We supply branded merchandise to a large electronics manufacturer, which reopens our price every year.
It wants a press-together model kit of a small humanoid robot with lit eyes, for adult collectors to build, pose and keep on a shelf.

1. Volume is 10,000 kits a year. It is a middle-priced kit, and the price must survive each review, so share pieces between left and right where you can and leave no hand fitting.
2. It stands on its own feet, 175 to 220 mm tall, and weighs under 200 g with cells.
3. Poses are set by hand and stay put without tightening anything. The head turns at least 40° each way and the arms go full circle. The forearms swing sideways at least 50° each way from straight, and the thighs lift at least 80° forward. Knees bend and feet tip sideways at least 15° each way. The hands carry nothing.
4. Each eye has its own light with a choice of colours and its own finger switch. It goes dark by itself if forgotten.
5. Power is 3 V from two zinc-carbon AAA cells (IEC R03, up to 10.5 by 44.5 mm). Both eyes at full white take 0.32 W and last 2 hours.
6. Cells are changed without tools. The head comes off for packing. Neither job needs a pull over 30 N.
7. The body is black, with white face, hands and knees. The back shows a dummy 2-inch upright display, and the forehead has two dummy lens openings. Colours must not rub off.
8. The collector needs no tools, screws or glue. Our bench may wire the electrics and deliver wired sections ready built.
9. We are a plastics moulder with a small electronics bench. We have no two-shot presses, and our moulds open straight, with side cores where needed.
10. It is used indoors and dry.

# The design

**What standing and posing ask**

1. **Load cases.** I size at the 200 g limit, which is 1.96 N. With the feet side by side, the worst stable stance is the verge of tipping over the toes, 29 mm ahead of the ankles. Two legs share it, so each knee holds 1.96 × 29 / 2 = 28 N mm. If the thighs lean back 20°, the hips move back 26 × sin 20° = 9 mm and each holds 37 N mm. Tipping over the side of one shoe asks 1.96 × 14 = 27 N mm of that ankle. An arm of about 15 g, even with all its weight 80 mm out, asks 12 N mm. Every limb joint must therefore hold 40 N mm, a hip in a stride about 74, and still turn by hand.

**Joints that stay where they are put**

2. **A hard peg in a soft bush.** A ratchet would hold more, but only in steps. A hard peg in a hard bore fails on tolerance: the fit varies by about 0.1 mm, which is all the squeeze that ABS would bear on a 4 mm peg. A TPU bush with a 3.7 mm bore takes 0.3 mm, or 8% stretch, and keeps 0.2 to 0.4 mm. I expect 75 to 125 N mm, to be tested. The elbows' pegs taper after 2.8 mm and will hold less, but they carry only a forearm.

3. **One bush for ten joints.** It is 7 mm square and 5 mm long, and its square outside cannot turn in its pocket. It is a separate piece because we have no two-shot press. One shape used 100,000 times a year also helps at the price review.

4. **Limbs in two shells.** Upper arms, forearms and thighs are 1.5 mm ABS shells closed over their joints, and each hand is two halves with a hollow palm. A solid limb would sink in the mould and could not take in a bush. The upper arm serves both sides, turned half round. Thigh, knee pad, shin, shoe, sole and hip cheek also serve both. Only forearms and hands are handed.

5. **Shoulder.** A lipped disc sits behind the torso wall, so the arm cannot pull out. Its peg runs in a bush under the shoulder cover. A blade carries the arm, with 0.3 mm free on each flat. A fin across the arm's seam has only 0.06 mm a side, so it meets the shells first and takes the torque. Posing then does not prise the shells apart.

6. **Hip.** A single peg from the hip block would leave the thigh rocking on its soft bush. Instead the thigh runs on two hard 9.4 mm trunnions, one on the block and one on an outer cheek, with 0.13 mm clearance all round. The bush only supplies friction.

7. **Knee and ankle.** The shin is one cross link, with pegs across at the top and fore and aft at the bottom. Each pair has one bush and one plain seat. The edges of the thigh's slot and the shoe's opening are the stops, at 20°.

**A torso that opens, and a head that comes off**

8. **Cells lie across.** Upright cells do not fit. The room between shoulder barrel and torso floor is at most 47.5 mm, while cell, spring and contacts need 49.3 mm. Across the torso there are 48.5 mm between contact plates. The longest cell and the 1.2 mm dimple leave 2.8 mm for a spring set at 3 mm. The two springs push the side walls apart with an estimated 11 N, so a rib 11 mm high ties the walls behind each cell.

9. **The chest is the lid.** The display frame, 40 by 52 mm, covers the middle of the back, so the cells come out at the front. Six split pins locate the chest and four hooks hold it with about 18 N. A nail notch on each side starts it off.

10. **Neck.** One soft sleeve could both grip the head and let it turn, but then turning would work the head loose. I separate the two. A 6 mm shaft turns in a TPU insert. Two springy legs on top of the shaft hold the head by 0.35 mm barbs, with about 12 N to push on and 24 N to pull off. The retainer under the insert stands on a ledge in the torso, so pushing the head on cannot drive the insert out.

**Light that leaves the face through the eyes**

11. **A black deck inside the head.** It carries face, crest and clear eye rings in front, and a lamp board and a switch board for each eye behind. Both boards share two posts, so a press on a key pushes its board onto solid shoulders. The key stems stand 1.2 mm out of the back of the head.

12. **Supply.** Green and blue lamps need more than tired cells give, so each eye steps the supply up to 4.2 V. Two eyes at 33 mA take 2 × 0.033 × 4.2 = 0.28 W. The 0.32 W limit then needs a converter of 87% efficiency. Two hours at 107 mA is 213 mAh, and more as the cells' voltage falls.

**Colour without paint**

13. **One moulding per colour.** Face, crest, hands, knee pads and bib are white ABS, ears and badge silver, the rest of the ABS black. The display window and eye rings are clear PS. Pins of 2 mm press into holes whose crush ribs leave a 1.8 mm circle. Only the ribs yield, so bosses do not crack and no pin needs filing to fit.

**Making**

- 62 mouldings from 39 shapes. Shells part at their seams, with about 1° of draft.
- Side cores form the hook windows, the hip's holes, the neck's barbs and the shin's hollow.
- Three contacts are stamped from 0.4 mm brass and nickel plated. Two springs are coiled.
- Four FR4 boards are reflowed. Cells, keys, jumper plugs and the cable tie are bought.

**Assembly and service**

1. Press window and frame onto the back shell, then slide in the neck unit.
2. Build each leg from shin, shoe and sole upward. Press its cheek through the hip bush into the torso.
3. Build the arms, lay them into the back shell and press on the shoulder cover.
4. Slide in the contacts, with springs and leads already soldered on, and fit the cells.
5. Our bench builds the head: face parts first, then boards, tie and leads, then the back shell, ears and button. The boards are glued here, not by the collector.
6. Press bib and badge onto the chest. Push the head on, join the plugs, lay the leads in the collar notch and click the chest on.

The layout is drawn in its service state, with head and chest lying beside the body.

**Check against the brief**

The model that follows still lacks changes that are called for below: the fuse at the plus contact, the protection against crossed plugs, the timer that puts out forgotten eyes, the bush's tighter bore and any move of the elbows. The first four, the buyer's answer on the forearms and the costing hold up its release.

- Height: met, 197 mm over the head button, within 175 to 220.
- Mass: 110 g without head and chest, about 160 g complete, against a limit of 200 g. An estimate, to be weighed.
- Standing and holding: 37 N mm needed at worst with the feet side by side, against 75 expected. A stride can put the whole weight on the front leg and ask about 74 of its hip. That leaves nothing for stretched TPU going slack, so the bush needs a bore under 3.7 mm, to be worked out. To be tested.
- Movement: met for head ±45° (40° asked), thighs 91° with the chest on (80°), knees and ankles ±20° (15°). The forearms reach ±61° only with the arm raised; when it hangs, the target is missed, since the body stops the inward swing short of 50°. We must ask the buyer whether 50° with the arm raised is enough; if not, the elbows must sit further out, by a distance to be worked out, which makes the figure wider. The shoulders have no stop; swing the forearms outward to pass the head.
- Eye colours: to be tested with the controller's program. Going dark if forgotten: missing so far, since an eye goes out only when its key is held for two seconds; the controller needs a timer. The boards' lamps, converters and controllers are not drawn.
- 0.32 W and 2 hours: to be tested, since the converter is unproven. Below 87% the lamps' current must drop. Whether the cells give 213 mAh and more at this drain must be worked out.
- Cells: met for the longest and the thickest IEC R03. The middle of each cell lies 8.2 mm from the middle of the sockets between the cells. Half a 10.5 mm cell takes 5.25 mm of that and half a socket, with its draft, 2.75 mm, which leaves 0.2 mm free. For this the torso's sockets are 5.4 mm across, with walls of 1 mm. At 5.8 mm their walls would be 1.2 mm, but the thickest cell would just touch them.
- Pulls under 30 N: 24 N for the head and 18 N for the chest's hooks by estimate, to which its split pins add some friction, still to be worked out. To be tested.
- Styling: met. The display opening is 30 by 40 mm, a 50 mm diagonal. The crest has two lens openings, 3 and 2 mm, and colours are moulded right through, so none rubs off.
- No tools, screws or glue for the collector: met; his joins all press or snap.
- Price: not costed, which must be done before release. The handed forearms and hands need eight shapes.

Weak spots:

- The leads up to the head are unfused. They bear the 2 A of shorted zinc-carbon cells, but not alkaline ones. The fuse on the first lamp board comes only after these leads, so a resettable one in the red lead, right at the plus contact, must replace it; its rating, and the voltage it takes from the eyes, are to be worked out and tested with shorted alkaline cells.
- There is no main switch, so each sleeping eye still draws up to 5 µA, both up to 88 mAh a year. The instructions must have the cells taken out for storage.
- The two plugs are alike and can be crossed. The first lamp board needs protection against reversed supply, which is not in the model yet.
- The side walls will creep outward a little under the cell springs. How much hold that takes from the chest hooks' 0.4 mm barbs is to be worked out.
- Some light may pass round the boards and out of the vents in the back of the head. Some may also leave the rings' clear sides behind the face and show in its mouth slot. If a lit sample shows either, vents and slot need black baffles.

design.py (build123d, millimetres) builds the pieces and their assembly, and ends with product, the parts list, where each made piece names the folder of its shop programs. Its other words: bodies: what moves as one, the first standing still; joins: how the copies of a body hold; joints: a tree, each at 0 in the pose drawn; holds_by: the pair that keeps a setting, or hand, or load; stops: copies that meet at the end of a range; springs: their two ends; cables: drawn only; order: each copy with the way it comes from, and how far; show: about six seconds of the product at work; beside: lies by the product; yearly: how many are made in a year; spec: the ratings, loads, sizes and flows of such a product; drives: what moves each axis; tools: tool points with their payload. Part 1 of 2:

FILE: design.py
"""Full-size press-fit kit of a small humanoid, with lit eyes: the body open, its head and chest ready beside it."""

import math
from functools import cache

from build123d import *


# Shells are drawn as seen from the front: X to the right, Y up, Z forward, which is the way their moulds open.

# Moulding and fits
WALL = 1.5
THIN = 1.2
RIB = 1
DRAFT = 1
RIB_DRAFT = 0.6
RIB_ROOT = 0.4
LEAD_IN = 0.3
CRUSH = 0.2  # a pin is so much larger than the circle inside its socket's crush ribs: twice a moulding's tolerance
SNUG = 0.06  # a side, round what is trapped between two shells
PLAY = 0.2
PIN, PIN_LENGTH = 2, 3.5
POST, BOSS = 3.2, 4.2
GRIP = 2.8  # the straight part of a long pin or seat; the rest has draft

# Friction joint, one size for all limbs: a peg in an elastic bush, which holds 75 to 125 N mm
PEG, STRETCH = 4, 0.3
BUSH, BUSH_LENGTH, BUSH_CORNER = 7, 5, 1
CRADLE_WALL = 1.2

# Heights over the floor
SHOULDER_HEIGHT = 122
HIP_HEIGHT = 56
PAD_HEIGHT = 40.5
KNEE_HEIGHT = 30
ANKLE_HEIGHT = 9

# Torso, from the middle of the shoulder axis
RIM, BACK = 8, -16
TORSO_TOP, TORSO_BOTTOM = 12.2, -55.7
SHOULDER_HALF, WAIST_HALF, WAIST = 26.4, 28, -32
TOP_CORNER, BOTTOM_CORNER, BACK_EDGE = 7, 4, 3.5
BOTTOM_SLOPE = 7
SOCKET_X, SOCKET_ROWS = 20, (-12, -29.5, -50)
SOCKET, SOCKET_BORE = 5.4, 3.4  # leaves 0.2 beside the thickest cell, 10.5
MAIN_SOCKETS = [(side * SOCKET_X, y) for side in (-1, 1) for y in SOCKET_ROWS]
HIP_Y, HIP_Z = HIP_HEIGHT - SHOULDER_HEIGHT, -2
HIP_HALF, HIP_BOTTOM, HIP_BACK, HIP_ROUND = 4.9, -71.5, -10, 4
HIP_SOCKET, HIP_SOCKETS = 3.8, [(0, -58.5), (0, -66.5)]

# Chest, bib and badge
CHEST_FRONT = 22
CHEST_LEVELS = [(RIM, 0, -0.25), (12, 0.3, 1), (16.5, 1.7, 1.2), (20, 4.6, 0.4), (CHEST_FRONT, 9, 0)]  # level, inset, room for the knees
CHEST_POST, SPLIT, SPLIT_DEEP, SPLIT_WIDE = 3.9, 1.1, 6, 2.2  # its pins are split and spring, so that it doesn't rattle
HOOK_ROWS, HOOK_WIDE, HOOK_THICK = (-9.2, -47.2), 3.4, 1  # two snap hooks a side hold it on, with about 18 N in all
HOOK_BARB, HOOK_CATCH, HOOK_TIP = 0.4, 2, 0.3  # how far a barb reaches into its window; the levels of the window's edge and of the hook's end
NAIL_NOTCH = (9, 1)  # in the rim on each side, to lift it off for the cells
TONGUE = 5
HIP_FRONT = 12
LEAD_NOTCH, LEAD_NOTCH_X = 3.4, -9
BIB_HALF, BIB_TOP, BIB_BOTTOM, BIB_THICK = 16, 2.5, -23, 2.2
BIB_PINS = [(-9, -4), (9, -4)]
BADGE, BADGE_Y = 9, -13

# Screen in the back, 2 inch
SCREEN, SCREEN_Y = (30, 40), -21
WINDOW, WINDOW_THICK = (33, 42.6), 1.2
FRAME, FRAME_THICK = (40, 52), 2.4
FRAME_PINS = [(-14.5, -44.5), (14.5, -44.5), (-5, 2.5), (5, 2.5)]

# Cells, IEC R03, and their contacts
CELL_D, CELL_LENGTH = 10.3, 44.3
CELL_Z, CELL_PITCH = 3, 16.4
CELL_ROWS = (SOCKET_ROWS[1] + CELL_PITCH / 2, SOCKET_ROWS[1] - CELL_PITCH / 2)
SADDLE_X, SADDLE_HALF = 10, 4.2
BAY_RIB = 11  # how high a rib stands behind each cell; it ties the side walls against the springs
STRIP, DIMPLE, DIMPLE_TOP = 0.4, 1.2, 2
SPRING_D, SPRING_WIRE, SPRING_FITTED, SPRING_FREE = 4, 0.4, 3, 6
BAY_HALF = (CELL_LENGTH + SPRING_FITTED + DIMPLE) / 2
PLATE_WIDE, PLATE_HIGH = 7, 8
TOOTH = 0.2  # a barb on each edge of a contact bites into its guide
GUIDE_GAP, SLOT_MOUTH = 5.6, 0.025  # between a contact's guides; its play on each face at the top of its slot
TAB_WIDE, TAB_HIGH, TAB_HOLE = 3, 3, 1
LEAD, KEY_LEAD = 1.3, 0.8
PLUG, PLUG_LENGTH = 2.54, 14  # single-pole jumper housing, 2.54 pitch

# Neck, about its own axis, from the top of the block down
NECK_Z, NECK_TOP = -3.5, 22
NECK_WIDE, NECK_DEEP, NECK_CORNER, NECK_HIGH = 21, 18, 6, 16.7
NECK_EAR, NECK_EAR_THICK = 13, 2
NECK_EARS = [(0, 0.25), (6.5, 0.45)]  # each pair's place behind the axis, and its drop under the torso's top, which has draft
SHAFT, SHAFT_LENGTH, NECK_SWING = 6, 5.5, 45
KEY, KEY_TOP, KEY_DOME = (6, 5), 2.5, 5.5  # the shaft's domed end
KEY_ROOT, KEY_LEG = -7, 1.45  # it is two springy legs that stand in a cup
KEY_BARB, KEY_CATCH, KEY_THROAT = 0.35, 0.6, 1  # the closed head pushes on over their barbs with about 12 N and pulls off with 24
FLANGE, FLANGE_THICK, SPIGOT = 13.6, 2, 10.8  # the cup's rim, and the head's spigot that it takes
INSERT_PRESS = 0.1  # a side, in the housing
NECK_LUG, NECK_LUG_WIDE = 8.4, 30  # the two stops on the flange: their reach, and their width in degrees
BARB, BARB_WIDE = 0.5, 4

# Shoulder cover and shoulder joint
COVER_R, COVER_Y, COVER_HALF, COVER_TOP = 6.3, -0.4, 23.4, 13.2
COVER_BAND, COVER_BAND_X, COVER_BLEND = 0.4, 20.5, 1.2
COVER_STUDS, STUD = [(-17.4, -1.2), (17.4, -1.2), (-9.2, 7.7), (9.2, 7.7)], 4.2
COVER_HOLE, COVER_HOLE_Y = 3.8, -3.8
COVER_PINS = [(-12.5, COVER_Y), (12.5, COVER_Y)]
SHOULDER_BUSH_X = 19.6
LIP, LIP_X, LIP_THICK = 13.4, 23.6, 1.3
LIP_RIM, LIP_BEVEL = 0.9, 10  # its outer face falls away to the rim, clear of the torso's round corner
JOURNAL, COLLAR, COLLAR_X, ARM_X = 9.4, 17.5, 27.2, 31.2
BLADE_WIDE, BLADE_THICK, BLADE_PIN = 6, 3, 4.5
FIN_HIGH, FIN_THICK = 6.4, 2  # a fin across the arm's seam carries the torque, so that it doesn't prise the shells apart

# Upper arm, from the shoulder axis in its inner face
ELBOW_X, ELBOW_Y, SPLAY = 16.2, -25.8, 29
ARM_HALF, ARM_DEPTH, ARM_END = 7.3, 11, 7.5
ARM_PINS = (13, 21)  # up from the elbow
# Its sections: the outer point and the way it faces, or its way up from the elbow; the inner point's way up; the outer and inner edge radius
ARM_CROWN = [(-1, 9.1, 84, 23, 9.5, 8), (3, 8, 69, 21, 8.5, 5.5), (6.3, 6, 52, 19, 6.5, 3.5), (8.8, 2.4, 31, 17, 4.2, 2.5)]
ARM_SHANK = [(22, 14, 3, 2), (16, 11, 2.4, 2), (10, 7.5, 2, 2), (3, 2, 2, 2), (-3, -3, 2, 2), (-9, -9, 2, 2)]

# Forearm, from the elbow axis
FOREARM_HALF, FOREARM_DEPTH, FOREARM_SEAM, FOREARM_EDGE = 7.7, 13.5, 4, 1.6
FOREARM_DRAFT, FOREARM_FLARE = 4.5, 1.6
FORK, FORK_Y = ARM_DEPTH + PLAY, -5
BEND, BEND_Y, BEND_RADIUS = 24, -10, 18
FOREARM_PIN = (0, -12)

# Hand, from the middle of the C in its seam
HAND_R, FINGER, PALM, MOUTH, HAND_TURN = 11, 3.3, 4.6, 36, 9
HAND_FRONT, HAND_BACK, HAND_EDGE = 8, -16, 0.9
HAND_X, HAND_DROP = -1.9, 27.6
THUMB_FACET, THUMB_LEVEL, THUMB_BLEND = (1, 0.9, 0.45), 0.5, 2  # the way into the palm from the rounded facet on its back corner
PALM_PIN, FINGER_PIN, FINGER_PIN_AT = (-1, 7.8), 1.2, 245
TANG_WIDE, TANG_THICK, TANG_HOLE = 8, 2, 18

# Hip cheek and thigh, from the hip axis
LEG_X = 16
CHEEK_X, CHEEK_THICK, CHEEK_R, CHEEK_TOP = WAIST_HALF, 3.5, 7.3, 16
CHEEK_PEG, CHEEK_PEG_Y, HIP_TIP, HIP_TIP_X = 3.4, 20.7, 3.6, 2.7
TRUNNION = 9.4  # the thigh runs on one at the hip block and one at the cheek
THIGH_HALF, THIGH_R, THIGH_CREASE, THIGH_DEPTH, THIGH_EDGE = 11, 11, 8, 10.3, 0.8
THIGH_STEP, KNEE_Y = PAD_HEIGHT - HIP_HEIGHT, KNEE_HEIGHT - HIP_HEIGHT
KNEE_R = 7.5
THIGH_PIN, PAD_PINS = (0, 6.3), [(-6, -19.8), (6, -19.8)]
KNEE_BUSH_X = 6.9

# Knee pad, from the hip axis
PAD_HALF, PAD_WIDEST, PAD_TOP_HALF, PAD_FRONT, PAD_CROWN = 12.8, -21.7, 11.3, 13, 20
PAD_BOTTOM, PAD_BOTTOM_HALF = -31, 10.2

# Shin, from the knee axis, and shoe, from the floor under the ankle
SHIN_LENGTH = KNEE_HEIGHT - ANKLE_HEIGHT
SHIN_HALF, SHIN_END, TONGUE_HALF, TONGUE_R = 6, 3.5, 2.8, 4.2
LEG_SWING = 20
SOLE, SHOE_TOP = 2, 18.5
SHOE_LEVELS = [(SOLE, 14, 29, 18), (7, 13.85, 28.4, 17.8), (11, 13.5, 25.6, 17.2), (15, 12.9, 20, 16), (SHOE_TOP, 12.2, 14, 14)]  # level, half width, toe, heel
SOLE_PINS, SOLE_POST = [(-6, -19), (6, -19), (0, 12.4)], 5
ANKLE_BUSH_Y = 10.2

# Head, from its middle
HEAD_R, HEAD_FLOOR, HEAD_CROWN, HEAD_SIDE = 29, -22.5, 28.4, 27.2
HEAD_PINS = [(-15, 17.5), (15, 17.5), (-22, -9), (22, -9)]
DECK = 14
FACE_HALF, FACE_TOP, FACE_BOTTOM = 21.5, 10, -16.5
FACE_PINS = [(0, 6), (-4.5, -12), (4.5, -12)]
MOUTH_Y, MOUTH_SLOT = -13.5, (5, 1.6)
EYE_X, EYE, PUPIL, EYE_SPIGOT = 11, 15, 10.6, 13.6
EYE_KEY, EYE_KEY_DEEP, PUPIL_KEY_HIGH = 1.6, 1.5, 3.2  # ring and pupil have sloping fronts, and go in one way only
CREST_HALF, CREST_TOP, CREST_PROUD, CREST_PIN = 7.5, 21.5, 1.8, (0, 15.5)
EAR, EAR_HIGH, EAR_PINS = 21, 4.5, [(-4.5, -4.5), (4.5, -4.5)]
BUTTON, BUTTON_HIGH, BUTTON_SEAT = 10, 1.6, 6.4
VENT, VENT_PITCH, SWITCH_HOLE = 1.5, 3, 4.4
LEAD_SLOT, LEAD_SLOT_X = 1.7, -13  # in the floor's seam, from here to its edge

# Boards, from the lamp or the switch in their middle
BOARD_THICK, BOARD_POSTS = 1, [(0, 9.5), (0, -13.5)]  # each eye's two boards sit one behind the other on two posts of the head's front
LAMP_Z, LAMP_HALF, LAMP_TOP, LAMP_BOTTOM, LAMP_HOLE, LAMP_SEAT = 7.5, 8, 14.5, -17.5, 3.8, 6
LAMP_PADS = {"plus": (-5.7, 12.3), "minus": (5.7, 12.3), "plus on": (-2.2, 13), "minus on": (2.2, 13), "key": (6, -12), "key return": (4.2, -14.9)}
SWITCH_Z, SWITCH_HALF, SWITCH_TOP, SWITCH_BOTTOM, SWITCH_PIN_HOLE = -15, 5.5, 12.5, -16.5, 2.1
SWITCH_PADS = {"key": (-3.4, -6.8), "key return": (-3.4, -9.8)}
PUSH_KEY, PUSH_KEY_BODY, PUSH_KEY_HIGH, PUSH_KEY_STEM = 6, 3.6, 13, 3.5  # tactile switch 6 x 6 x 13; its stem stands 1.2 out of the head

SIDES = {"left": 1, "right": -1}
SWING = {"left": 0, "right": 3}
FOLD = {"left": 31.5, "right": 22.5}
ELBOW_STOP, HIP_STOPS = 61.5, (-29, 93)


# Sketches and features that many pieces share


def rise(run, angle=DRAFT):
    return abs(run) * math.tan(math.radians(angle))


def polar(radius, angle):
    return radius * math.cos(math.radians(angle)), radius * math.sin(math.radians(angle))


def outline(*corners):
    """A sketch through corners (x, y), or (x, y, radius) where they are round."""
    with BuildSketch() as sketch:
        Polygon(*[corner[:2] for corner in corners], align=None)
        for x, y, *radius in corners:
            if radius and radius[0] > 0:
                fillet(sketch.vertices().sort_by_distance((x, y, 0))[0], radius[0])
    return sketch.sketch


def both_sides(*corners):
    return outline(*corners, *[(-x, *rest) for x, *rest in reversed(corners)])


def oblong(x0, x1, y0, y1, radius=0):
    return outline((x0, y0, radius), (x1, y0, radius), (x1, y1, radius), (x0, y1, radius))


def disc(diameter, x=0, y=0):
    with BuildSketch() as sketch:
        with Locations((x, y)):
            Circle(diameter / 2)
    return sketch.sketch


def pull(sketch, start, end, angle=DRAFT, mode=Mode.ADD):
    """Extrudes a sketch from the level start, where it has its full size, to the level end, with draft."""
    way = (0, 0, math.copysign(1, end - start))
    with BuildPart() as prism:
        extrude(Pos(0, 0, start) * sketch, amount=abs(end - start), dir=way)
        draft([face for face in prism.faces() if abs(face.normal_at().Z) < 0.5], Plane((0, 0, start), z_dir=way), angle)
    add(prism.part, mode=mode)


def across(sketch, reach, mode=Mode.ADD):
    """Extrudes a side view, drawn as (Z, Y), along X to both sides."""
    extrude(Plane.ZY * sketch, amount=reach, both=True, mode=mode)


def upright(sketch, y0, y1, mode=Mode.ADD):
    """Extrudes a view from above, drawn as (X, Z), along Y."""
    extrude(Plane.XZ.offset(-y0) * sketch, amount=y1 - y0, dir=(0, 1, 0), mode=mode)


def rib(x0, x1, y0, y1, top, root, radius=0, mode=Mode.ADD):
    """A rib or pad that has these sizes at its top and thickens toward its root."""
    more = rise(top - root, RIB_DRAFT)
    pull(oblong(x0 - more, x1 + more, y0 - more, y1 + more, radius and radius + more), root, top, RIB_DRAFT, mode)


def turned(*profile):
    """A solid turned about Z from the corners (radius, level)."""
    with BuildPart() as part:
        revolve(Plane.XZ * outline(*profile), Axis.Z)
    return part.part


def put(solid, spots, mode=Mode.ADD):
    with Locations(*spots):
        add(solid, mode=mode)


def pin(diameter, start, end):
    """A pin or peg with a lead-in at its end."""
    back = math.copysign(LEAD_IN, end - start)
    return turned((0, start), (diameter / 2, start), (diameter / 2, end - back), (diameter / 2 - LEAD_IN, end), (0, end))


def long_pin(diameter, start, end, shank=0):
    """A pin that is straight only where it grips, after its shank; shank and tip have draft."""
    r, way = diameter / 2, math.copysign(1, end - start)
    first, last = start + way * shank, start + way * (shank + GRIP)
    root, tip = [(r + rise(shank), start)] if shank else [], r - rise(end - last, 2)
    return turned((0, start), *root, (r, first), (r, last), (tip, end - way * LEAD_IN), (tip - LEAD_IN, end), (0, end))


def boss(diameter, top, root):
    return turned((0, top), (diameter / 2, top), (diameter / 2 + rise(top - root, RIB_DRAFT), root), (0, root))


def seat(bore, mouth, floor):
    """A round socket: a lead-in, a straight seat, and a tapered core below it."""
    way, r, grip = math.copysign(1, floor - mouth), bore / 2, GRIP + LEAD_IN
    return turned((0, mouth), (r + PLAY, mouth), (r, mouth + way * PLAY), (r, mouth + way * grip), (r - rise(abs(floor - mouth) - grip, RIB_DRAFT), floor), (0, floor))


@cache
def ribbed(size):
    """A faceted hole that clears its pin, with a crush rib on every other facet. Only the ribs yield, so the boss doesn't crack."""
    ribs, flat, high = 4 if size < 3 else 6, (size + PLAY) / 2, (PLAY + CRUSH) / 2
    corner = rise(flat, 90 / ribs)
    facet = [(flat, -corner), (flat, -high), (flat - high, 0), (flat, high), (flat, corner)]
    return outline(*[tuple(Vector(spot).rotate(Axis.Z, 360 * k / ribs))[:2] for k in range(ribs) for spot in facet])


def ribbed_seat(mouth, floor, size=PIN):
    way, depth, r = math.copysign(1, floor - mouth), abs(floor - mouth), size / 2
    with BuildPart() as part:
        extrude(Pos(0, 0, mouth) * ribbed(size), amount=min(depth, GRIP), dir=(0, 0, way))
        if depth > GRIP:
            pull(ribbed(size), mouth + way * GRIP, floor, RIB_DRAFT)
        add(turned((0, mouth), (r + 0.15, mouth), (r - 0.15, mouth + way * LEAD_IN), (0, mouth + way * LEAD_IN)))
    return part.part


def ribbed_hole(start, way, size=PIN, length=2 * THIN + 1):
    """The same through a wall, from inside it outward."""
    return Solid.extrude((Plane(start, z_dir=way) * ribbed(size)).face(), Vector(way) * length)


def posts(spots, top, root, length=PIN_LENGTH):
    put(boss(POST, top, root), spots)
    put(pin(PIN, top, top + math.copysign(length, top - root)), spots)


def sockets(spots, top, root):
    put(boss(BOSS, top, root), spots)
    put(ribbed_seat(top, root), spots, Mode.SUBTRACT)


def round_sockets(spots, root, diameter, bore):
    """The sockets that stand up to the torso's rim."""
    put(boss(diameter, RIM, root), spots)
    put(seat(bore, RIM, root), spots, Mode.SUBTRACT)


def trunnion(root, end):
    r, back = TRUNNION / 2, math.copysign(LEAD_IN, end - root)
    return turned((0, root), (r + rise(end - root), root), (r, end - back), (r - LEAD_IN, end), (0, end))


def rod(diameter, x0, x1, y=0, z=0):
    """A round along X."""
    return Solid.make_cylinder(diameter / 2, abs(x1 - x0), Plane((min(x0, x1), y, z), z_dir=(1, 0, 0)))


def cradle(root):
    """Half the pocket of a bush that lies along X in the seam between two shells."""
    x, y = BUSH_LENGTH / 2 + SNUG, BUSH / 2 + SNUG
    with BuildPart() as part:
        rib(-x - CRADLE_WALL, x + CRADLE_WALL, -y - CRADLE_WALL, y + CRADLE_WALL, 0, root)
        pull(oblong(-x, x, -y, y), 0, root, RIB_DRAFT, Mode.SUBTRACT)
        rib(-THIN / 2, THIN / 2, -y - PLAY, y + PLAY, math.copysign(BUSH / 2 + SNUG, root), root)
        add(rod(PEG + 2 * PLAY, -2 * x, 2 * x), mode=Mode.SUBTRACT)
    return part.part


def plain_seat(root):
    """Half the bearing of the peg that has no bush."""
    with BuildPart() as part:
        rib(-CRADLE_WALL / 2, CRADLE_WALL / 2, -PEG, PEG, 0, root)
        add(rod(PEG + PLAY, -PEG, PEG), mode=Mode.SUBTRACT)
    return part.part


def level_edges(part, level):
    return part.edges().filter_by(lambda edge: abs(edge.bounding_box().min.Z - level) + abs(edge.bounding_box().max.Z - level) < 0.001)


def keep_side(side, level=0):
    split(bisect_by=Plane.XY.offset(level), keep=Keep.TOP if side > 0 else Keep.BOTTOM)


def other_hand(piece):
    with BuildPart() as part:
        add(piece)
        mirror(about=Plane.YZ, mode=Mode.REPLACE)
    return part.part


# Outer forms; each gives the room inside it when it is set in by a wall


def torso_outline(inset, bottom=TORSO_BOTTOM, corners=(TOP_CORNER, BOTTOM_CORNER)):
    return both_sides((WAIST_HALF - inset, bottom + inset, corners[1]), (WAIST_HALF - inset, WAIST, 200), (SHOULDER_HALF - inset, TORSO_TOP - inset, corners[0]))


@cache
def back_form(inset=0):
    bottom = Plane((0, TORSO_BOTTOM + inset, RIM), x_dir=(1, 0, 0), z_dir=(0, 1, rise(1, BOTTOM_SLOPE)))
    with BuildPart() as part:
        pull(torso_outline(inset, TORSO_BOTTOM - WALL, (TOP_CORNER - inset, 0)), RIM, BACK + inset)
        split(bisect_by=bottom, keep=Keep.TOP)
        fillet([edge for edge in part.faces().sort_by(Axis.Y)[0].edges() if abs(edge.center().X) > SOCKET_X], BOTTOM_CORNER - inset)
        fillet(level_edges(part, BACK + inset), BACK_EDGE - inset)
    return part.part


@cache
def hip_form(inset=0):
    top = TORSO_BOTTOM if inset else TORSO_BOTTOM + BOTTOM_CORNER
    with BuildPart() as part:
        pull(oblong(inset - HIP_HALF, HIP_HALF - inset, HIP_BOTTOM + inset, top), RIM, HIP_BACK + inset)
        fillet(level_edges(part, HIP_BACK + inset).sort_by(Axis.Y)[0], HIP_ROUND + WALL - inset)
    return part.part


def neck_outline(inset=0):
    return oblong(inset - NECK_WIDE / 2, NECK_WIDE / 2 - inset, inset - NECK_DEEP / 2, NECK_DEEP / 2 - inset, NECK_CORNER - inset)


@cache
def neck_form(inset=0):
    with BuildPart() as part:
        pull(neck_outline(inset), -NECK_HIGH, -inset)
        fillet(level_edges(part, -inset), 0.8)
    return part.part


def arm_point(along, out=0):
    """A point of the upper arm: so far up from the elbow, and so far out from its middle line."""
    return Vector(ELBOW_X, ELBOW_Y) + Vector(*polar(along, 90 + SPLAY)) + Vector(*polar(out, SPLAY))


@cache
def upper_arm_form(inset=0):
    """The half in front of the seam, lofted through sections that fan out round the armpit."""
    crown = [(Vector(x, y) - Vector(*polar(inset, facing)), *rest) for x, y, facing, *rest in ARM_CROWN]
    shank = [(arm_point(out, ARM_HALF - inset), *rest) for out, *rest in ARM_SHANK]
    depth, sections = ARM_DEPTH - inset, []
    for outer, along, outer_round, inner_round in crown + shank:
        inner = arm_point(along, inset - ARM_HALF)
        wide, plane = (outer - inner).length, Plane(inner, x_dir=outer - inner, z_dir=(outer - inner).cross(Vector(0, 0, 1)))
        sections.append(plane * outline((-rise(1), -1), (wide + rise(1), -1), (wide - rise(depth), depth, outer_round - inset), (rise(depth), depth, inner_round - inset)))
    with BuildPart() as part:
        loft(sections)
        keep_side(1)
        split(bisect_by=Plane((inset, 0, 0), x_dir=(0, 1, 0), z_dir=(1, 0, -rise(1))), keep=Keep.TOP)
        with BuildPart(mode=Mode.SUBTRACT):
            extrude(Pos(ELBOW_X, ELBOW_Y) * Rot(0, 0, SPLAY) * oblong(-12, 12, -12, 0), amount=12, both=True)
            put(boss(2 * (ARM_END - inset - rise(12, RIB_DRAFT)), 12, -12), [(ELBOW_X, ELBOW_Y)], Mode.SUBTRACT)
    return part.part


WRIST = Pos(0, BEND_Y, FOREARM_DEPTH) * Rot(-BEND, 0, 0) * Pos(HAND_X, -HAND_DROP, -HAND_FRONT)
HAND_PLACE = WRIST * Rot(0, 0, -HAND_TURN)


@cache
def forearm_form(inset=0):
    """Flat over the elbow, then bent forward; the hand is not yet cut from its end."""
    lobe, end, half, slant = FORK if inset else FOREARM_DEPTH, -42, FOREARM_HALF - inset, math.cos(math.radians(BEND))
    front = BEND_Y - (inset / slant - FOREARM_DEPTH + lobe) / rise(1, BEND)
    back = front - ((HAND_FRONT - HAND_BACK - 2 * inset) / slant - 2 * lobe) / rise(1, BEND)
    side = outline((-lobe, 10), (-lobe, back, BEND_RADIUS), (rise(back - end, BEND) - lobe, end), (lobe + rise(front - end, BEND), end), (lobe, front, BEND_RADIUS), (lobe, 10))
    with BuildSketch() as plan:
        with BuildLine():
            Polyline((-half, 0), (-half, BEND_Y), (-half - FOREARM_FLARE, end - 5), (half, end - 5), (half, 0))
            ThreePointArc((half, 0), (0, half), (-half, 0))
        make_face()
        fillet(plan.vertices().sort_by_distance((-half, BEND_Y, 0))[0], 100)
    with BuildPart() as part:
        pull(plan.sketch, FOREARM_SEAM, 29, FOREARM_DRAFT)
        pull(plan.sketch, FOREARM_SEAM, -15)
        across(side, 12, Mode.INTERSECT)
        fillet([level_edges(part, way * lobe).sort_by(Axis.Y)[-1] for way in (-1, 1)], max(FOREARM_EDGE - inset, 0.4))
    return part.part


def hand_outline():
    inside = HAND_R - FINGER
    corner = (math.sqrt(inside**2 - PALM**2), PALM)
    tip, heel = polar(HAND_R, 180 + MOUTH), polar(inside, 180 + MOUTH)
    with BuildSketch() as sketch:
        with BuildLine():
            Polyline((0, HAND_R), (-HAND_R, HAND_R), (-HAND_R, PALM), corner)
            ThreePointArc(corner, (0, -inside), heel)
            Line(heel, tip)
            ThreePointArc(tip, (HAND_R, 0), (0, HAND_R))
        make_face()
        for spot, radius in (((-HAND_R, HAND_R), 2.5), ((-HAND_R, PALM), 1.5), (corner, 2), (tip, 1.3), (heel, 1.3)):
            fillet(sketch.vertices().sort_by_distance((*spot, 0))[0], radius)
    return sketch.sketch


def thumb_plane(inset=0):
    return Plane((-HAND_R, PALM, THUMB_LEVEL), z_dir=THUMB_FACET).offset(inset)


@cache
def hand_form(side):
    face = HAND_FRONT if side > 0 else HAND_BACK
    with BuildPart() as part:
        pull(hand_outline(), 0, face)
        if side < 0:
            with BuildPart(mode=Mode.SUBTRACT):
                with Locations((-HAND_R, HAND_R, HAND_BACK / 2)):
                    Box(2 * HAND_R, 2 * HAND_R, -2 * HAND_BACK)
                split(bisect_by=thumb_plane(), keep=Keep.BOTTOM)
            fillet(part.faces().filter_by(thumb_plane())[0].edges().sort_by(Axis.Z)[1:], THUMB_BLEND)
        fillet(level_edges(part, face), HAND_EDGE)
    return part.part


@cache
def thigh_form(inset=0):
    r, front, depth, knee, step = THIGH_R - inset, THIGH_CREASE - inset, THIGH_DEPTH - inset, KNEE_R - inset, THIGH_STEP + inset
    crease = (front, math.sqrt(r**2 - front**2))
    heel, calf, half = (-depth, crease[1]), (-depth, THIGH_STEP + 4), THIGH_HALF - inset
    hollow = Vector(0, KNEE_Y) + Vector(*polar(knee, 191))
    with BuildSketch() as side:
        with BuildLine():
            Polyline((knee, KNEE_Y), (knee, step), (depth, step + rise(depth - knee)), crease)
            RadiusArc(crease, (0, r), -r)
            TangentArc((0, r), heel, tangent=(-1, 0))
            Polyline(heel, calf, hollow)
            ThreePointArc(hollow, (0, KNEE_Y - knee), (knee, KNEE_Y))
        make_face()
        for corner, radius in ((crease, 1), (heel, max(2 - inset, 1)), (calf, 30), (hollow, knee - 1)):
            fillet(side.vertices().sort_by_distance((*tuple(corner)[:2], 0))[0], radius)
    with BuildPart() as part:
        across(side.sketch, THIGH_HALF + 1)
        upright(both_sides((half - rise(THIGH_R), -THIGH_R), (half, 0), (half - rise(THIGH_R), THIGH_R)), KNEE_Y - 10, THIGH_R + 1, Mode.INTERSECT)
        if not inset:
            fillet([edge for edge in part.edges() if abs(edge.center().X) > half - 1 and edge.center().Y > 0 and abs(edge.center().Z) > 1], THIGH_EDGE)
    return part.part


@cache
def pad_form(inset=0):
    top, bottom = THIGH_STEP - 2 * SNUG - inset, PAD_BOTTOM + inset
    ends = ((PAD_TOP_HALF - 0.6 * inset, top), (PAD_BOTTOM_HALF - 0.4 * inset, bottom))
    with BuildSketch() as front:
        with BuildLine():
            for way in (-1, 1):
                ThreePointArc((way * ends[0][0], top), (way * (PAD_HALF - inset), PAD_WIDEST), (way * ends[1][0], bottom))
            for x, y in ends:
                Line((-x, y), (x, y))
        make_face()
        fillet(front.vertices().group_by(Axis.Y)[0], 4.5 - inset)
    with BuildPart() as part:
        pull(front.sketch, KNEE_R, PAD_FRONT + 1)
        across(disc(2 * (PAD_CROWN - inset), PAD_FRONT - PAD_CROWN, PAD_WIDEST - 1), 20, Mode.INTERSECT)
        fillet([edge for edge in part.faces().sort_by(Axis.Z)[-1].edges() if edge.center().Y < top - 1], 2.4 - inset)
    return part.part


@cache
def cheek_form(inset=0):
    with BuildSketch() as plan:
        with Locations((0, CHEEK_TOP / 2)):
            SlotCenterToCenter(CHEEK_TOP, 2 * (CHEEK_R - inset), rotation=90)
    with BuildPart() as part:
        pull(plan.sketch, 0, CHEEK_THICK - inset)
        fillet(level_edges(part, CHEEK_THICK - inset), 2 - inset)
    return part.part


def shoe_outline(half, toe, heel):
    return both_sides((half, -toe, 0.85 * half), (half, heel, 0.7 * half))


@cache
def shoe_form(inset=0):
    """Upright, with the toe toward -Y."""
    with BuildPart() as part:
        levels = [(z - inset * (z - SOLE) / (SHOE_TOP - SOLE), half - inset, toe - inset, heel - inset) for z, half, toe, heel in SHOE_LEVELS]
        levels[0] = (SOLE - 1, *levels[0][1:])
        loft([Pos(0, 0, z) * shoe_outline(*sizes) for z, *sizes in levels])
        fillet(level_edges(part, SHOE_TOP - inset), 2 - inset)
        keep_side(1, SOLE)
    return part.part


@cache
def chest_form(inset=0):
    """Domed from the rim to the flat that carries the bib."""
    with BuildPart() as part:
        sections = []
        for z, step, room in CHEST_LEVELS:
            share = (z - RIM) / (CHEST_FRONT - RIM)
            sections.append(Pos(0, 0, z - inset * share**2 if share else RIM - 1) * torso_outline(step + inset * (1 - share**3 / 2), TORSO_BOTTOM + room, (TOP_CORNER - inset, BOTTOM_CORNER - inset + 2 * share)))
        loft(sections)
        keep_side(1, RIM)
    return part.part


@cache
def hip_front_form(inset=0):
    top = TORSO_BOTTOM if inset else TORSO_BOTTOM + 1
    with BuildPart() as part:
        pull(oblong(inset - HIP_HALF, HIP_HALF - inset, HIP_BOTTOM + inset, top), RIM, HIP_FRONT - inset)
        fillet(level_edges(part, HIP_FRONT - inset).sort_by(Axis.Y)[:3], 2.5 - inset)
    return part.part


@cache
def hip_corner():
    """What is rounded off the hip block's rim; the chest fills it."""
    with BuildPart() as part:
        across(oblong(RIM - HIP_ROUND, RIM, HIP_BOTTOM - 1, HIP_Y), 2 * HIP_HALF)
        across(disc(12.4, 2.6, HIP_Y), 2 * HIP_HALF, Mode.SUBTRACT)
    return part.part


def neck_seat(more):
    """The neck block's outline, from above, where it stands in the torso."""
    return Pos(0, NECK_Z) * neck_outline(-more)


@cache
def cover_form():
    with BuildPart() as part:
        upright(neck_seat(THIN + SNUG), -2, COVER_TOP + 1)
        split(bisect_by=Plane((0, COVER_TOP, 0), x_dir=(1, 0, 0), z_dir=(0, -1, -rise(1))), keep=Keep.TOP)
        fillet(part.faces().sort_by(Axis.Y)[-1].edges(), 0.8)
        split(bisect_by=Plane((0, COVER_Y, COVER_R - 0.3), x_dir=(1, 0, 0), z_dir=(0, 0.25, -1)), keep=Keep.TOP)
        add(rod(2 * COVER_R, -COVER_HALF - 1, COVER_HALF + 1, COVER_Y))
        keep_side(1, -1)
        fillet([edge for edge in part.edges().filter_by(GeomType.BSPLINE) if 0 < edge.center().Y < COVER_R], COVER_BLEND)  # the collar flows into the barrel
        for way in (-1, 1):
            add(rod(2 * (COVER_R + COVER_BAND), way * COVER_BAND_X, way * (COVER_HALF + 1), COVER_Y))
        pull(oblong(-COVER_HALF, COVER_HALF, -2 * COVER_R, COVER_TOP + 1), 0, RIM, RIB_DRAFT, Mode.INTERSECT)
    return part.part


def skull(more=0, side=1):
    """The ball from which head, face, eyes and crest take their fronts."""
    return Solid.make_sphere(HEAD_R + more, Plane((0, 0, 0), x_dir=(0, 0, -side), z_dir=(0, 1, 0)))


@cache
def head_form(side, inset=0):
    with BuildPart() as part:
        pull(oblong(inset - HEAD_SIDE, HEAD_SIDE - inset, HEAD_FLOOR + inset, HEAD_CROWN - inset), 0, side * (HEAD_R + 1))
        add(skull(-inset, side), mode=Mode.INTERSECT)
    return part.part


def face_outline(more=0):
    return both_sides((FACE_HALF + more, FACE_BOTTOM - more, 15 + more), (FACE_HALF + more, FACE_TOP + more, 10 + more))


def crest_outline(more=0, bottom=FACE_TOP + PLAY):
    return both_sides((CREST_HALF + more, bottom - more, 2 + more), (CREST_HALF + more, CREST_TOP + more, 5 + more))


def face_pocket(inset=0):
    """The recess in the hood for face and crest."""
    more = inset + SNUG + rise(HEAD_R + 1 - DECK)
    with BuildPart() as part:
        for sketch in (face_outline(more), crest_outline(more, 0)):
            pull(sketch, HEAD_R + 1, DECK - inset)
    return part.part


# Torso


def cheek_holes(way):
    """The seats of one cheek's two pegs; a side core forms them."""
    return [
        ribbed_hole((way * (WAIST_HALF - 2 * WALL), HIP_Y + CHEEK_PEG_Y, HIP_Z), (way, 0, 0), CHEEK_PEG, 2 * WALL + 1),
        ribbed_hole((way * (HIP_TIP_X - PLAY), HIP_Y, HIP_Z), (way, 0, 0), HIP_TIP, HIP_HALF),
    ]


def side_wall(y, level):
    """How far out the inner face of the torso's side wall lies."""
    narrowing = (WAIST_HALF - SHOULDER_HALF) * max(y - WAIST, 0) / (TORSO_TOP - WALL - WAIST)
    return WAIST_HALF - WALL - narrowing - rise(RIM - level)


def hook_windows(way):
    """Where the chest's hooks click into one side wall, behind the collar and the cheek; the same side core forms them."""
    with BuildPart() as part:
        for y in HOOK_ROWS:
            span = sorted((way * (side_wall(y, HOOK_CATCH) - PLAY), way * (WAIST_HALF + 1)))
            extrude(Pos(0, 0, HOOK_CATCH) * oblong(*span, y - HOOK_WIDE / 2 - PLAY, y + HOOK_WIDE / 2 + PLAY), amount=HOOK_CATCH - HOOK_TIP - LEAD_IN, dir=(0, 0, -1))
    return part.part.solids()


def cross_rib(reach, y, thick, top):
    """A rib across the torso's floor, with a round root."""
    floor = BACK + WALL
    root = thick / 2 + rise(top - floor, RIB_DRAFT)
    half = [(BACK, root + RIB), (floor, root + RIB), (floor, root, RIB_ROOT), (top, thick / 2)]
    with BuildPart() as part:
        across(Pos(0, y) * outline(*[(z, -side, *rest) for z, side, *rest in half], *reversed(half)), reach + 1)
        rib(-reach, reach, y - 3 * thick, y + 3 * thick, top, BACK, mode=Mode.INTERSECT)
    return part.part


def make_back_shell():
    ledge, plate_edge, neck_foot = CELL_Z - PLATE_HIGH / 2, PLATE_WIDE / 2 + 0.1, NECK_TOP - NECK_HIGH - PLAY
    with BuildPart() as fittings:
        for way in (-1, 1):
            span = lambda near, far: sorted((way * near, way * far))
            for row in SOCKET_ROWS:  # ribs tie the sockets to the walls; the link passes over one
                rib(*span(SOCKET_X + SOCKET / 2 - 0.4, WAIST_HALF), row - RIB / 2, row + RIB / 2, ledge if (way, row) == (1, SOCKET_ROWS[1]) else RIM - 1.5, BACK)
            for row, outward in zip(CELL_ROWS, (1, -1)):  # each contact is wedged between a rib behind it and guides before its edges
                rib(*span(BAY_HALF + STRIP + SLOT_MOUTH, WAIST_HALF), row - THIN / 2, row + THIN / 2, RIM - 2, BACK)
                rib(*span(BAY_HALF - 1, BAY_HALF + 1), row - RIB / 2, row + RIB / 2, ledge, BACK)
                for edge in (outward,) if way > 0 else (1, -1):
                    rib(*span(BAY_HALF - 1, WAIST_HALF), *sorted((row + edge * plate_edge, row + edge * (plate_edge + RIB))), RIM - 2.5, BACK)
                    rib(*span(BAY_HALF - 1.1, BAY_HALF - SLOT_MOUTH), *sorted((row + edge * GUIDE_GAP / 2, row + edge * (plate_edge + 0.5))), RIM - 2, BACK)
                rib(way * SADDLE_X - RIB / 2, way * SADDLE_X + RIB / 2, row - SADDLE_HALF, row + SADDLE_HALF, ledge, BACK)
        for row in CELL_ROWS:
            add(cross_rib(WAIST_HALF, row, RIB, BACK + WALL + BAY_RIB))
        add([rod(CELL_D + SNUG, -SADDLE_X - 1, SADDLE_X + 1, row, CELL_Z) for row in CELL_ROWS], mode=Mode.SUBTRACT)
        round_sockets(MAIN_SOCKETS, BACK, SOCKET, SOCKET_BORE)
        sockets(COVER_PINS, 0, BACK)
        put(cradle(BACK), [(way * SHOULDER_BUSH_X, 0) for way in (-1, 1)])
        reach = SHOULDER_BUSH_X - (BUSH_LENGTH + CRADLE_WALL) / 2
        add(cross_rib(reach, neck_foot - THIN / 2, THIN, 0))  # a ledge on two gussets, from cradle to cradle, takes the push on the neck
        for x in (-4.5, 4.5):
            rib(x - THIN / 2, x + THIN / 2, neck_foot - 8, neck_foot - 0.5, -1, BACK)
        rib(-RIB / 2, RIB / 2, neck_foot - 0.5, TORSO_TOP, NECK_Z - NECK_DEEP / 2 - SNUG, BACK)
        put(boss(STUD, BACK + PIN_LENGTH + WALL, BACK), FRAME_PINS)
        add(back_form(WALL / 2), mode=Mode.INTERSECT)
    with BuildPart() as hip_fittings:
        rib(-RIB / 2, RIB / 2, HIP_SOCKETS[0][1] + 1.4, TORSO_BOTTOM + 0.5, RIM - 1.5, HIP_BACK)
        for way in (-1, 1):
            rib(*sorted((way * 1.5, way * HIP_HALF)), HIP_SOCKETS[1][1] - RIB / 2, HIP_SOCKETS[1][1] + RIB / 2, RIM - 1, HIP_BACK)
        round_sockets(HIP_SOCKETS, HIP_BACK, HIP_SOCKET, PIN)
        add(hip_form(THIN / 2), mode=Mode.INTERSECT)
    with BuildPart() as part:
        add([back_form(), hip_form()])
        add([back_form(WALL), hip_form(THIN), hip_corner()], mode=Mode.SUBTRACT)
        add([fittings.part, hip_fittings.part])
        for way in (-1, 1):
            put(Rot(0, 90 * way, 0) * trunnion(HIP_HALF - THIN / 2, LEG_X - THIGH_HALF + WALL), [(0, HIP_Y, HIP_Z)])
        neck, cover = NECK_WIDE / 2 + SNUG, NECK_WIDE / 2 + THIN + PLAY
        upright(both_sides((neck, NECK_Z - NECK_DEEP / 2 - SNUG, NECK_CORNER), (neck + PLAY, 0), (cover, 0), (cover + PLAY, RIM + 1)), TORSO_TOP - 2 * WALL, TORSO_TOP + 1, Mode.SUBTRACT)
        with BuildPart(mode=Mode.SUBTRACT):  # the shoulders drop into notches
            r = JOURNAL / 2 + PLAY
            across(outline((-r, -r, r - 0.2), (RIM + 1, -r - PLAY), (RIM + 1, r + PLAY), (-r, r, r - 0.2)), WAIST_HALF + 1)
            Box(2 * (LIP_X + LIP_THICK - PLAY), 4 * r, 4 * RIM, mode=Mode.SUBTRACT)
        put(ribbed_seat(BACK, BACK + PIN_LENGTH + LEAD_IN), FRAME_PINS, Mode.SUBTRACT)
        add([*cheek_holes(-1), *cheek_holes(1), *hook_windows(-1), *hook_windows(1)], mode=Mode.SUBTRACT)
    return part.part


def make_shoulder_cover():
    with BuildPart() as fittings:
        put(cradle(RIM), [(way * SHOULDER_BUSH_X, 0) for way in (-1, 1)])
        put(boss(POST, 0, RIM), COVER_PINS)
        add(rod(2 * COVER_R - THIN, 0.3 - COVER_HALF, COVER_HALF - 0.3, COVER_Y), mode=Mode.INTERSECT)
    with BuildPart() as part:
        add(cover_form())
        r = STUD / 2
        put(turned((0, 0), (r + rise(RIM), 0), (r, RIM - 0.8, 0.5), (1, RIM - 0.8), (0.95, RIM + 0.6, 0.8), (0, RIM + 0.6)), COVER_STUDS)
        add(rod(2 * (COVER_R - THIN), 0.8 - COVER_HALF, COVER_HALF - 0.8, COVER_Y), mode=Mode.SUBTRACT)
        upright(neck_seat(SNUG), NECK_TOP - NECK_HIGH - 1, COVER_TOP + 1, Mode.SUBTRACT)
        add(fittings.part)
        put(pin(PIN, 0, -PIN_LENGTH), COVER_PINS)
        put(boss(COVER_HOLE, RIM, -1), [(0, COVER_HOLE_Y)], Mode.SUBTRACT)
        for way in (-1, 1):
            add(rod(PEG + 2 * PLAY, way * SHOULDER_BUSH_X, way * (COVER_HALF + 1)), mode=Mode.SUBTRACT)
    return part.part


def split_pin():
    """Two legs, each sprung 0.13 inward by its round socket."""
    r, tip = (SOCKET_BORE + CRUSH) / 2, RIM - PIN_LENGTH
    with BuildPart() as part:
        add(turned((0, RIM), (r, RIM), (r - rise(PIN_LENGTH), tip + 2 * LEAD_IN), (r - LEAD_IN, tip), (0, tip)))
        pull(oblong(-2 * r, 2 * r, -SPLIT_WIDE / 2, SPLIT_WIDE / 2), RIM, tip, mode=Mode.INTERSECT)
    return part.part


def hook_sizes(y):
    """How far out a hook's back, its outer face and the crest of its barb lie, and the level of the crest."""
    wall = side_wall(y, HOOK_CATCH)
    return wall - PLAY / 2 - HOOK_THICK, wall - PLAY / 2, wall + HOOK_BARB, HOOK_CATCH - HOOK_BARB


def hook_room(way, y):
    """The room between the chest's rim and a barb, whose back slopes 45 degrees; a side core forms it."""
    _, face, crest, level = hook_sizes(y)
    corners = [(face, RIM), (face, level + crest - face), (crest, level), (WAIST_HALF + 1, level), (WAIST_HALF + 1, RIM)]
    with BuildPart() as part:
        upright(outline(*[(way * x, z) for x, z in corners]), y - HOOK_WIDE / 2 - 1, y + HOOK_WIDE / 2 + 1)
    return part.part


def hook(way, y):
    """An arm that hangs from the rim, with a lead-in of 30 degrees."""
    back, face, crest, level = hook_sizes(y)
    land = level - PLAY / 2
    corners = [(back, RIM), (back + rise(RIM - HOOK_TIP, RIB_DRAFT), HOOK_TIP), (crest - rise(land - HOOK_TIP, 30), HOOK_TIP), (crest, land), (crest, RIM)]
    with BuildPart() as part:
        pull(oblong(-2 * WAIST_HALF, 2 * WAIST_HALF, y - HOOK_WIDE / 2, y + HOOK_WIDE / 2), RIM, HOOK_TIP, RIB_DRAFT)
        upright(outline(*[(way * x, z) for x, z in corners]), y - HOOK_WIDE, y + HOOK_WIDE, Mode.INTERSECT)
        add(hook_room(way, y), mode=Mode.SUBTRACT)
    return part.part


def nail_notches():
    with BuildPart() as part:
        for way in (-1, 1):
            y, half = SOCKET_ROWS[1], NAIL_NOTCH[0] / 2
            pull(oblong(*sorted((way * (WAIST_HALF - 2 * WALL), way * (WAIST_HALF + 1))), y - half, y + half), RIM, RIM + NAIL_NOTCH[1], 3)
    return part.part.solids()


def make_chest_shell():
    with BuildPart() as hook_roots:
        for way in (-1, 1):
            for y in HOOK_ROWS:
                rib(*sorted((way * hook_sizes(y)[0], way * WAIST_HALF)), y - HOOK_WIDE / 2, y + HOOK_WIDE / 2, RIM, CHEST_FRONT)
        add(chest_form(WALL / 2), mode=Mode.INTERSECT)
    with BuildPart() as fittings:
        put(boss(CHEST_POST, RIM, CHEST_FRONT), MAIN_SOCKETS)
        put(split_pin(), MAIN_SOCKETS)
        for x, y in MAIN_SOCKETS:
            rib(x - SPLIT / 2, x + SPLIT / 2, y - CHEST_POST, y + CHEST_POST, RIM + SPLIT_DEEP, RIM - TONGUE, mode=Mode.SUBTRACT)
        put(boss(COVER_HOLE - 2 * LEAD_IN, RIM - PIN_LENGTH, CHEST_FRONT), [(0, COVER_HOLE_Y)])
        for way in (-1, 1):  # ribs opposite the saddles shut the cells in
            for row in CELL_ROWS:
                rib(way * SADDLE_X - RIB / 2, way * SADDLE_X + RIB / 2, row - SADDLE_HALF, row + SADDLE_HALF, CELL_Z + CELL_D / 2 + LEAD_IN, CHEST_FRONT)
        add(chest_form(WALL / 2) + extrude(Pos(0, 0, RIM) * torso_outline(WALL), amount=TONGUE, dir=(0, 0, -1), mode=Mode.PRIVATE), mode=Mode.INTERSECT)
    with BuildPart() as tongues:  # they close the shoulder notches and the hip block's corner
        for way in (-1, 1):
            pull(oblong(*sorted((way * (SHOULDER_HALF - 0.9), way * (SHOULDER_HALF + 0.25))), -JOURNAL / 2, JOURNAL / 2), RIM, RIM - TONGUE, RIB_DRAFT)
        add(rod(JOURNAL + 2 * PLAY, -WAIST_HALF, WAIST_HALF), mode=Mode.SUBTRACT)
        with BuildPart():
            pull(oblong(-HIP_HALF, HIP_HALF, HIP_BOTTOM, HIP_Y), RIM, RIM - HIP_ROUND)
            pull(oblong(THIN - HIP_HALF, HIP_HALF - THIN, HIP_BOTTOM + THIN, HIP_Y + 1), RIM - HIP_ROUND, RIM, mode=Mode.SUBTRACT)
            add(hip_corner(), mode=Mode.INTERSECT)
    with BuildPart() as part:
        add([chest_form(), hip_front_form()])
        add([chest_form(WALL), hip_front_form(THIN)], mode=Mode.SUBTRACT)
        add([fittings.part, tongues.part, hook_roots.part])
        add([hook(way, y) for way in (-1, 1) for y in HOOK_ROWS])
        add(nail_notches(), mode=Mode.SUBTRACT)
        put(boss(POST, RIM, HIP_FRONT - THIN / 2), HIP_SOCKETS)
        put(pin(PIN - PLAY, RIM, RIM - GRIP), HIP_SOCKETS)  # these only locate
        put(ribbed_seat(CHEST_FRONT, CHEST_FRONT - 2 * WALL), BIB_PINS, Mode.SUBTRACT)
        x, half = LEAD_NOTCH_X, LEAD_NOTCH / 2  # the leads leave by a notch at the collar
        upright(outline((x - half - PLAY, RIM - 1), (x + half + PLAY, RIM - 1), (x + half, RIM + 2, 1), (x - half, RIM + 2, 1)), TORSO_TOP - 2 * WALL, TORSO_TOP + 1, Mode.SUBTRACT)
    return part.part


def make_bib():
    with BuildPart() as part:
        pull(both_sides((BIB_HALF - 2, BIB_BOTTOM, 13), (BIB_HALF, BIB_TOP, 3)), 0, BIB_THICK, 3)
        fillet(level_edges(part, BIB_THICK), 1.5)
        put(pin(PIN, 0, -2 * THIN), BIB_PINS)
        put(ribbed_seat(BIB_THICK, -1), [(0, BADGE_Y)], Mode.SUBTRACT)
    return part.part


def make_badge():
    with BuildPart() as part:
        add(turned((0, 0), (BADGE / 2, 0), (BADGE / 2 - 0.1, 1.3, 0.8), (0, 1.7)))
        add(pin(PIN, 0, PLAY - BIB_THICK))
    return part.part


def centred(size, y=0, radius=0, more=0):
    return oblong(-size[0] / 2 - more, size[0] / 2 + more, y - size[1] / 2 - more, y + size[1] / 2 + more, radius)


def make_screen_window():
    with BuildPart() as part:
        pull(centred(WINDOW, radius=1), 0, -WINDOW_THICK)
    return part.part


def make_screen_frame():
    with BuildPart() as part:
        pull(centred(FRAME, SCREEN_Y, 3), 0, -FRAME_THICK, 3)
        fillet(level_edges(part, -FRAME_THICK), 1)
        pull(centred(WINDOW, SCREEN_Y, 1, PLAY / 2), 0, -WINDOW_THICK - 2 * SNUG, mode=Mode.SUBTRACT)
        pull(centred(SCREEN, SCREEN_Y, 1), 0, -FRAME_THICK - 1, mode=Mode.SUBTRACT)
        put(pin(PIN, 0, PIN_LENGTH), FRAME_PINS)
    return part.part


def make_hip_cheek():
    """Z points out along the hip axis. The trunnion bears the thigh; the cross peg is gripped by its bush and ends in the hip block."""
    at = lambda x: x - CHEEK_X
    bush, tip, inside = BUSH_LENGTH / 2 + PLAY, at(HIP_TIP_X), CHEEK_THICK - THIN
    with BuildPart() as part:
        add(cheek_form())
        add(cheek_form(THIN), mode=Mode.SUBTRACT)
        end = at(LEG_X + THIGH_HALF - WALL)
        add(trunnion(inside, end))
        add(boss(TRUNNION - 2 * THIN - PLAY, inside, end - 1), mode=Mode.SUBTRACT)
        add(turned((0, inside), (PEG / 2 + 0.15, inside), (PEG / 2, at(LEG_X + bush)), (PEG / 2, at(LEG_X - bush)), (PEG / 2 - 0.1, at(LEG_X - bush - 1)),
                   (HIP_TIP / 2, at(HIP_HALF + WALL)), (HIP_TIP / 2, at(HIP_HALF - THIN)), (HIP_TIP / 2 - LEAD_IN, tip), (0, tip)))
        reach = CHEEK_R - THIN + LEAD_IN
        for x, y in ((reach, THIN / 2), (THIN / 2, reach)):  # ribs tie peg and trunnion to the rim, and the thigh runs against them
            rib(-x, x, -y, y, at(LEG_X + THIGH_HALF + 2 * SNUG), inside)
        r = CHEEK_PEG / 2
        put(turned((0, inside + 0.5), (r + 0.05, inside + 0.5), (r, 0), (r, -2), (r - LEAD_IN, -4.5), (0, -4.5)), [(0, CHEEK_PEG_Y)])
    return part.part


def make_bush():
    r, end = (PEG - STRETCH) / 2, BUSH_LENGTH / 2
    with BuildPart() as part:
        for way in (-1, 1):
            pull(centred((BUSH, BUSH), radius=BUSH_CORNER), 0, way * end, RIB_DRAFT)
        add(turned((0, -end), (r + PLAY, -end), (r, PLAY - end), (r, end - PLAY), (r + PLAY, end), (0, end)), mode=Mode.SUBTRACT)
    return part.part


# Neck: Z is its axis, from the top of the block

FLANGE_TOP = -THIN - 2 * SNUG
FLANGE_BOTTOM = FLANGE_TOP - FLANGE_THICK

CUP_BOTTOM, CUP_TAPER = KEY_ROOT - WALL, rise(FLANGE_TOP - KEY_ROOT, RIB_DRAFT)
KEY_WAIST = FLANGE_TOP + 2 * SNUG  # from here up to the barbs the legs are set back for the head's throat
RETAINER_BOTTOM = 1 - NECK_HIGH + SNUG
INSERT_BOTTOM = RETAINER_BOTTOM + WALL + SNUG


def sector(radius, angle):
    """A slice that points to the back."""
    with BuildSketch() as sketch:
        with BuildLine():
            Polyline(polar(radius, 90 - angle / 2), (0, 0), polar(radius, 90 + angle / 2))
            ThreePointArc(polar(radius, 90 + angle / 2), (0, radius), polar(radius, 90 - angle / 2))
        make_face()
    return sketch.sketch


def barb_window(way):
    """Where a barb of the retainer clicks in; a side core forms it."""
    with BuildPart() as part:
        extrude(Pos(0, 0, 1 - NECK_HIGH) * oblong(-BARB_WIDE / 2 - PLAY, BARB_WIDE / 2 + PLAY, *sorted((way * (NECK_DEEP / 2 - 2 * WALL), way * (NECK_DEEP / 2 + 1)))), amount=WALL + PLAY, dir=(0, 0, 1))
    return part.part


def make_neck_housing():
    with BuildPart() as stops:  # the shaft's lugs meet these
        for turn in (0, 180):
            extrude(Pos(0, 0, -THIN / 2) * Rot(0, 0, turn) * sector(NECK_WIDE, 180 - 2 * NECK_SWING - NECK_LUG_WIDE), amount=-THIN / 2 - FLANGE_BOTTOM, dir=(0, 0, -1))
        add(boss(FLANGE + 2 * PLAY, -THIN / 2, FLANGE_BOTTOM), mode=Mode.SUBTRACT)
        add(neck_form(THIN / 2), mode=Mode.INTERSECT)
    with BuildPart() as part:
        add(neck_form())
        for y, drop in NECK_EARS:  # ears catch under the torso's top; the rear pair keeps a press on a key from tilting the block into the shoulder cover
            pull(centred((2 * NECK_EAR, NECK_EAR_THICK), y), -NECK_HIGH, TORSO_TOP - WALL - drop - NECK_TOP)
        add(neck_form(THIN), mode=Mode.SUBTRACT)
        add(stops.part)
        extrude(disc(SPIGOT + 2 * PLAY), amount=WALL, both=True, mode=Mode.SUBTRACT)
        add([barb_window(-1), barb_window(1)], mode=Mode.SUBTRACT)
    return part.part


def make_neck_insert():
    """A soft sleeve that grips the shaft. Four fins tie it to a rim that is pressed into the oblong housing and can't turn there."""
    top, bottom = CUP_BOTTOM - SNUG, INSERT_BOTTOM
    inset = THIN + rise(NECK_HIGH + bottom) - INSERT_PRESS
    with BuildPart() as part:
        pull(neck_outline(inset), bottom, top - 1)
        chamfer(level_edges(part, top - 1), LEAD_IN)
        pull(neck_outline(inset + THIN), top - 1, bottom, mode=Mode.SUBTRACT)
        add(boss(SHAFT + 2 * WALL, top, bottom))
        pull(centred((NECK_WIDE - 2 * inset - THIN, WALL)), bottom, top - 1)
        pull(centred((WALL, NECK_DEEP - 2 * inset - THIN)), bottom, top - 1)
        add(seat(SHAFT - STRETCH, top, bottom - 1), mode=Mode.SUBTRACT)
    return part.part


def make_neck_retainer():
    """A plate whose two barbs click into the housing; its boss stands on the torso's ledge."""
    under, gap = RETAINER_BOTTOM, THIN + 0.1
    edge = NECK_DEEP / 2 - gap
    with BuildPart() as part:
        pull(neck_outline(gap), under, under + WALL)
        barbs = both_sides((edge + 0.1 + BARB, under), (edge + 0.1 + BARB, under + 0.5), (edge - 0.1, under + WALL))
        extrude(Plane.YZ * barbs, amount=BARB_WIDE / 2, both=True)
        add(turned((SHAFT / 2, under), (SHAFT / 2 + WALL, under), (SHAFT / 2 + WALL - 0.1, -NECK_HIGH - 0.1), (SHAFT / 2 + 0.1, -NECK_HIGH - 0.1)))
    return part.part


def key_groove(way):
    """The room under one barb of the shaft, whose back slopes 45 degrees; a side core forms it."""
    waist, out = KEY[1] / 2, KEY[1]
    corners = [(waist, KEY_WAIST), (out, KEY_WAIST), (out, KEY_CATCH + KEY_BARB), (waist + KEY_BARB, KEY_CATCH + KEY_BARB), (waist, KEY_CATCH)]
    with BuildPart() as part:
        extrude(Plane.YZ * outline(*[(way * y, z) for y, z in corners]), amount=KEY[0] / 2 + 1, both=True)
    return part.part


def key_leg(way):
    """One leg of the shaft's end: a barb with a lead-in of 25 degrees under a domed top."""
    crest, land = KEY[1] / 2 + KEY_BARB, KEY_CATCH + KEY_BARB + PLAY
    root = crest + rise(land - KEY_ROOT, RIB_DRAFT)
    corners = [(root, KEY_ROOT), (crest, land), (crest - rise(KEY_TOP + 0.1 - land, 25), KEY_TOP + 0.1), (root - KEY_LEG + rise(KEY_TOP - KEY_ROOT, RIB_DRAFT), KEY_TOP + 0.1), (root - KEY_LEG, KEY_ROOT)]
    with BuildSketch() as front:
        with BuildLine():
            foot, shoulder = KEY[0] / 2, KEY[0] / 2 - rise(KEY_TOP - KEY_ROOT, RIB_DRAFT)
            level = KEY_TOP - KEY_DOME + math.sqrt(KEY_DOME**2 - shoulder**2)
            Polyline((-shoulder, level), (-foot, KEY_ROOT), (foot, KEY_ROOT), (shoulder, level))
            ThreePointArc((shoulder, level), (0, KEY_TOP), (-shoulder, level))
        make_face()
    with BuildPart() as part:
        extrude(Plane.YZ * outline(*[(way * y, z) for y, z in corners]), amount=KEY[0], both=True)
        upright(front.sketch, -KEY[1], KEY[1], Mode.INTERSECT)
        add(key_groove(way), mode=Mode.SUBTRACT)
    return part.part


def make_head_shaft():
    """A cup under the housing's roof that seats the head's spigot; its two legs turn the head and hold it on."""
    with BuildPart() as part:
        add(boss(FLANGE, FLANGE_TOP, FLANGE_BOTTOM))
        pull(disc(FLANGE), FLANGE_BOTTOM, CUP_BOTTOM)
        for turn in (-90, 90):
            extrude(Pos(0, 0, FLANGE_BOTTOM) * Rot(0, 0, turn) * sector(NECK_LUG, NECK_LUG_WIDE), amount=FLANGE_THICK, dir=(0, 0, 1))
        r = SPIGOT / 2 + SNUG
        add(turned((0, FLANGE_TOP), (r + PLAY, FLANGE_TOP), (r, FLANGE_TOP - PLAY), (r - CUP_TAPER, KEY_ROOT), (0, KEY_ROOT)), mode=Mode.SUBTRACT)
        add([key_leg(-1), key_leg(1)])
        add(long_pin(SHAFT, CUP_BOTTOM, CUP_BOTTOM - SHAFT_LENGTH))
        add(boss(SHAFT - 2 * WALL - PLAY, CUP_BOTTOM, CUP_BOTTOM - SHAFT_LENGTH - 1), mode=Mode.SUBTRACT)
    return part.part
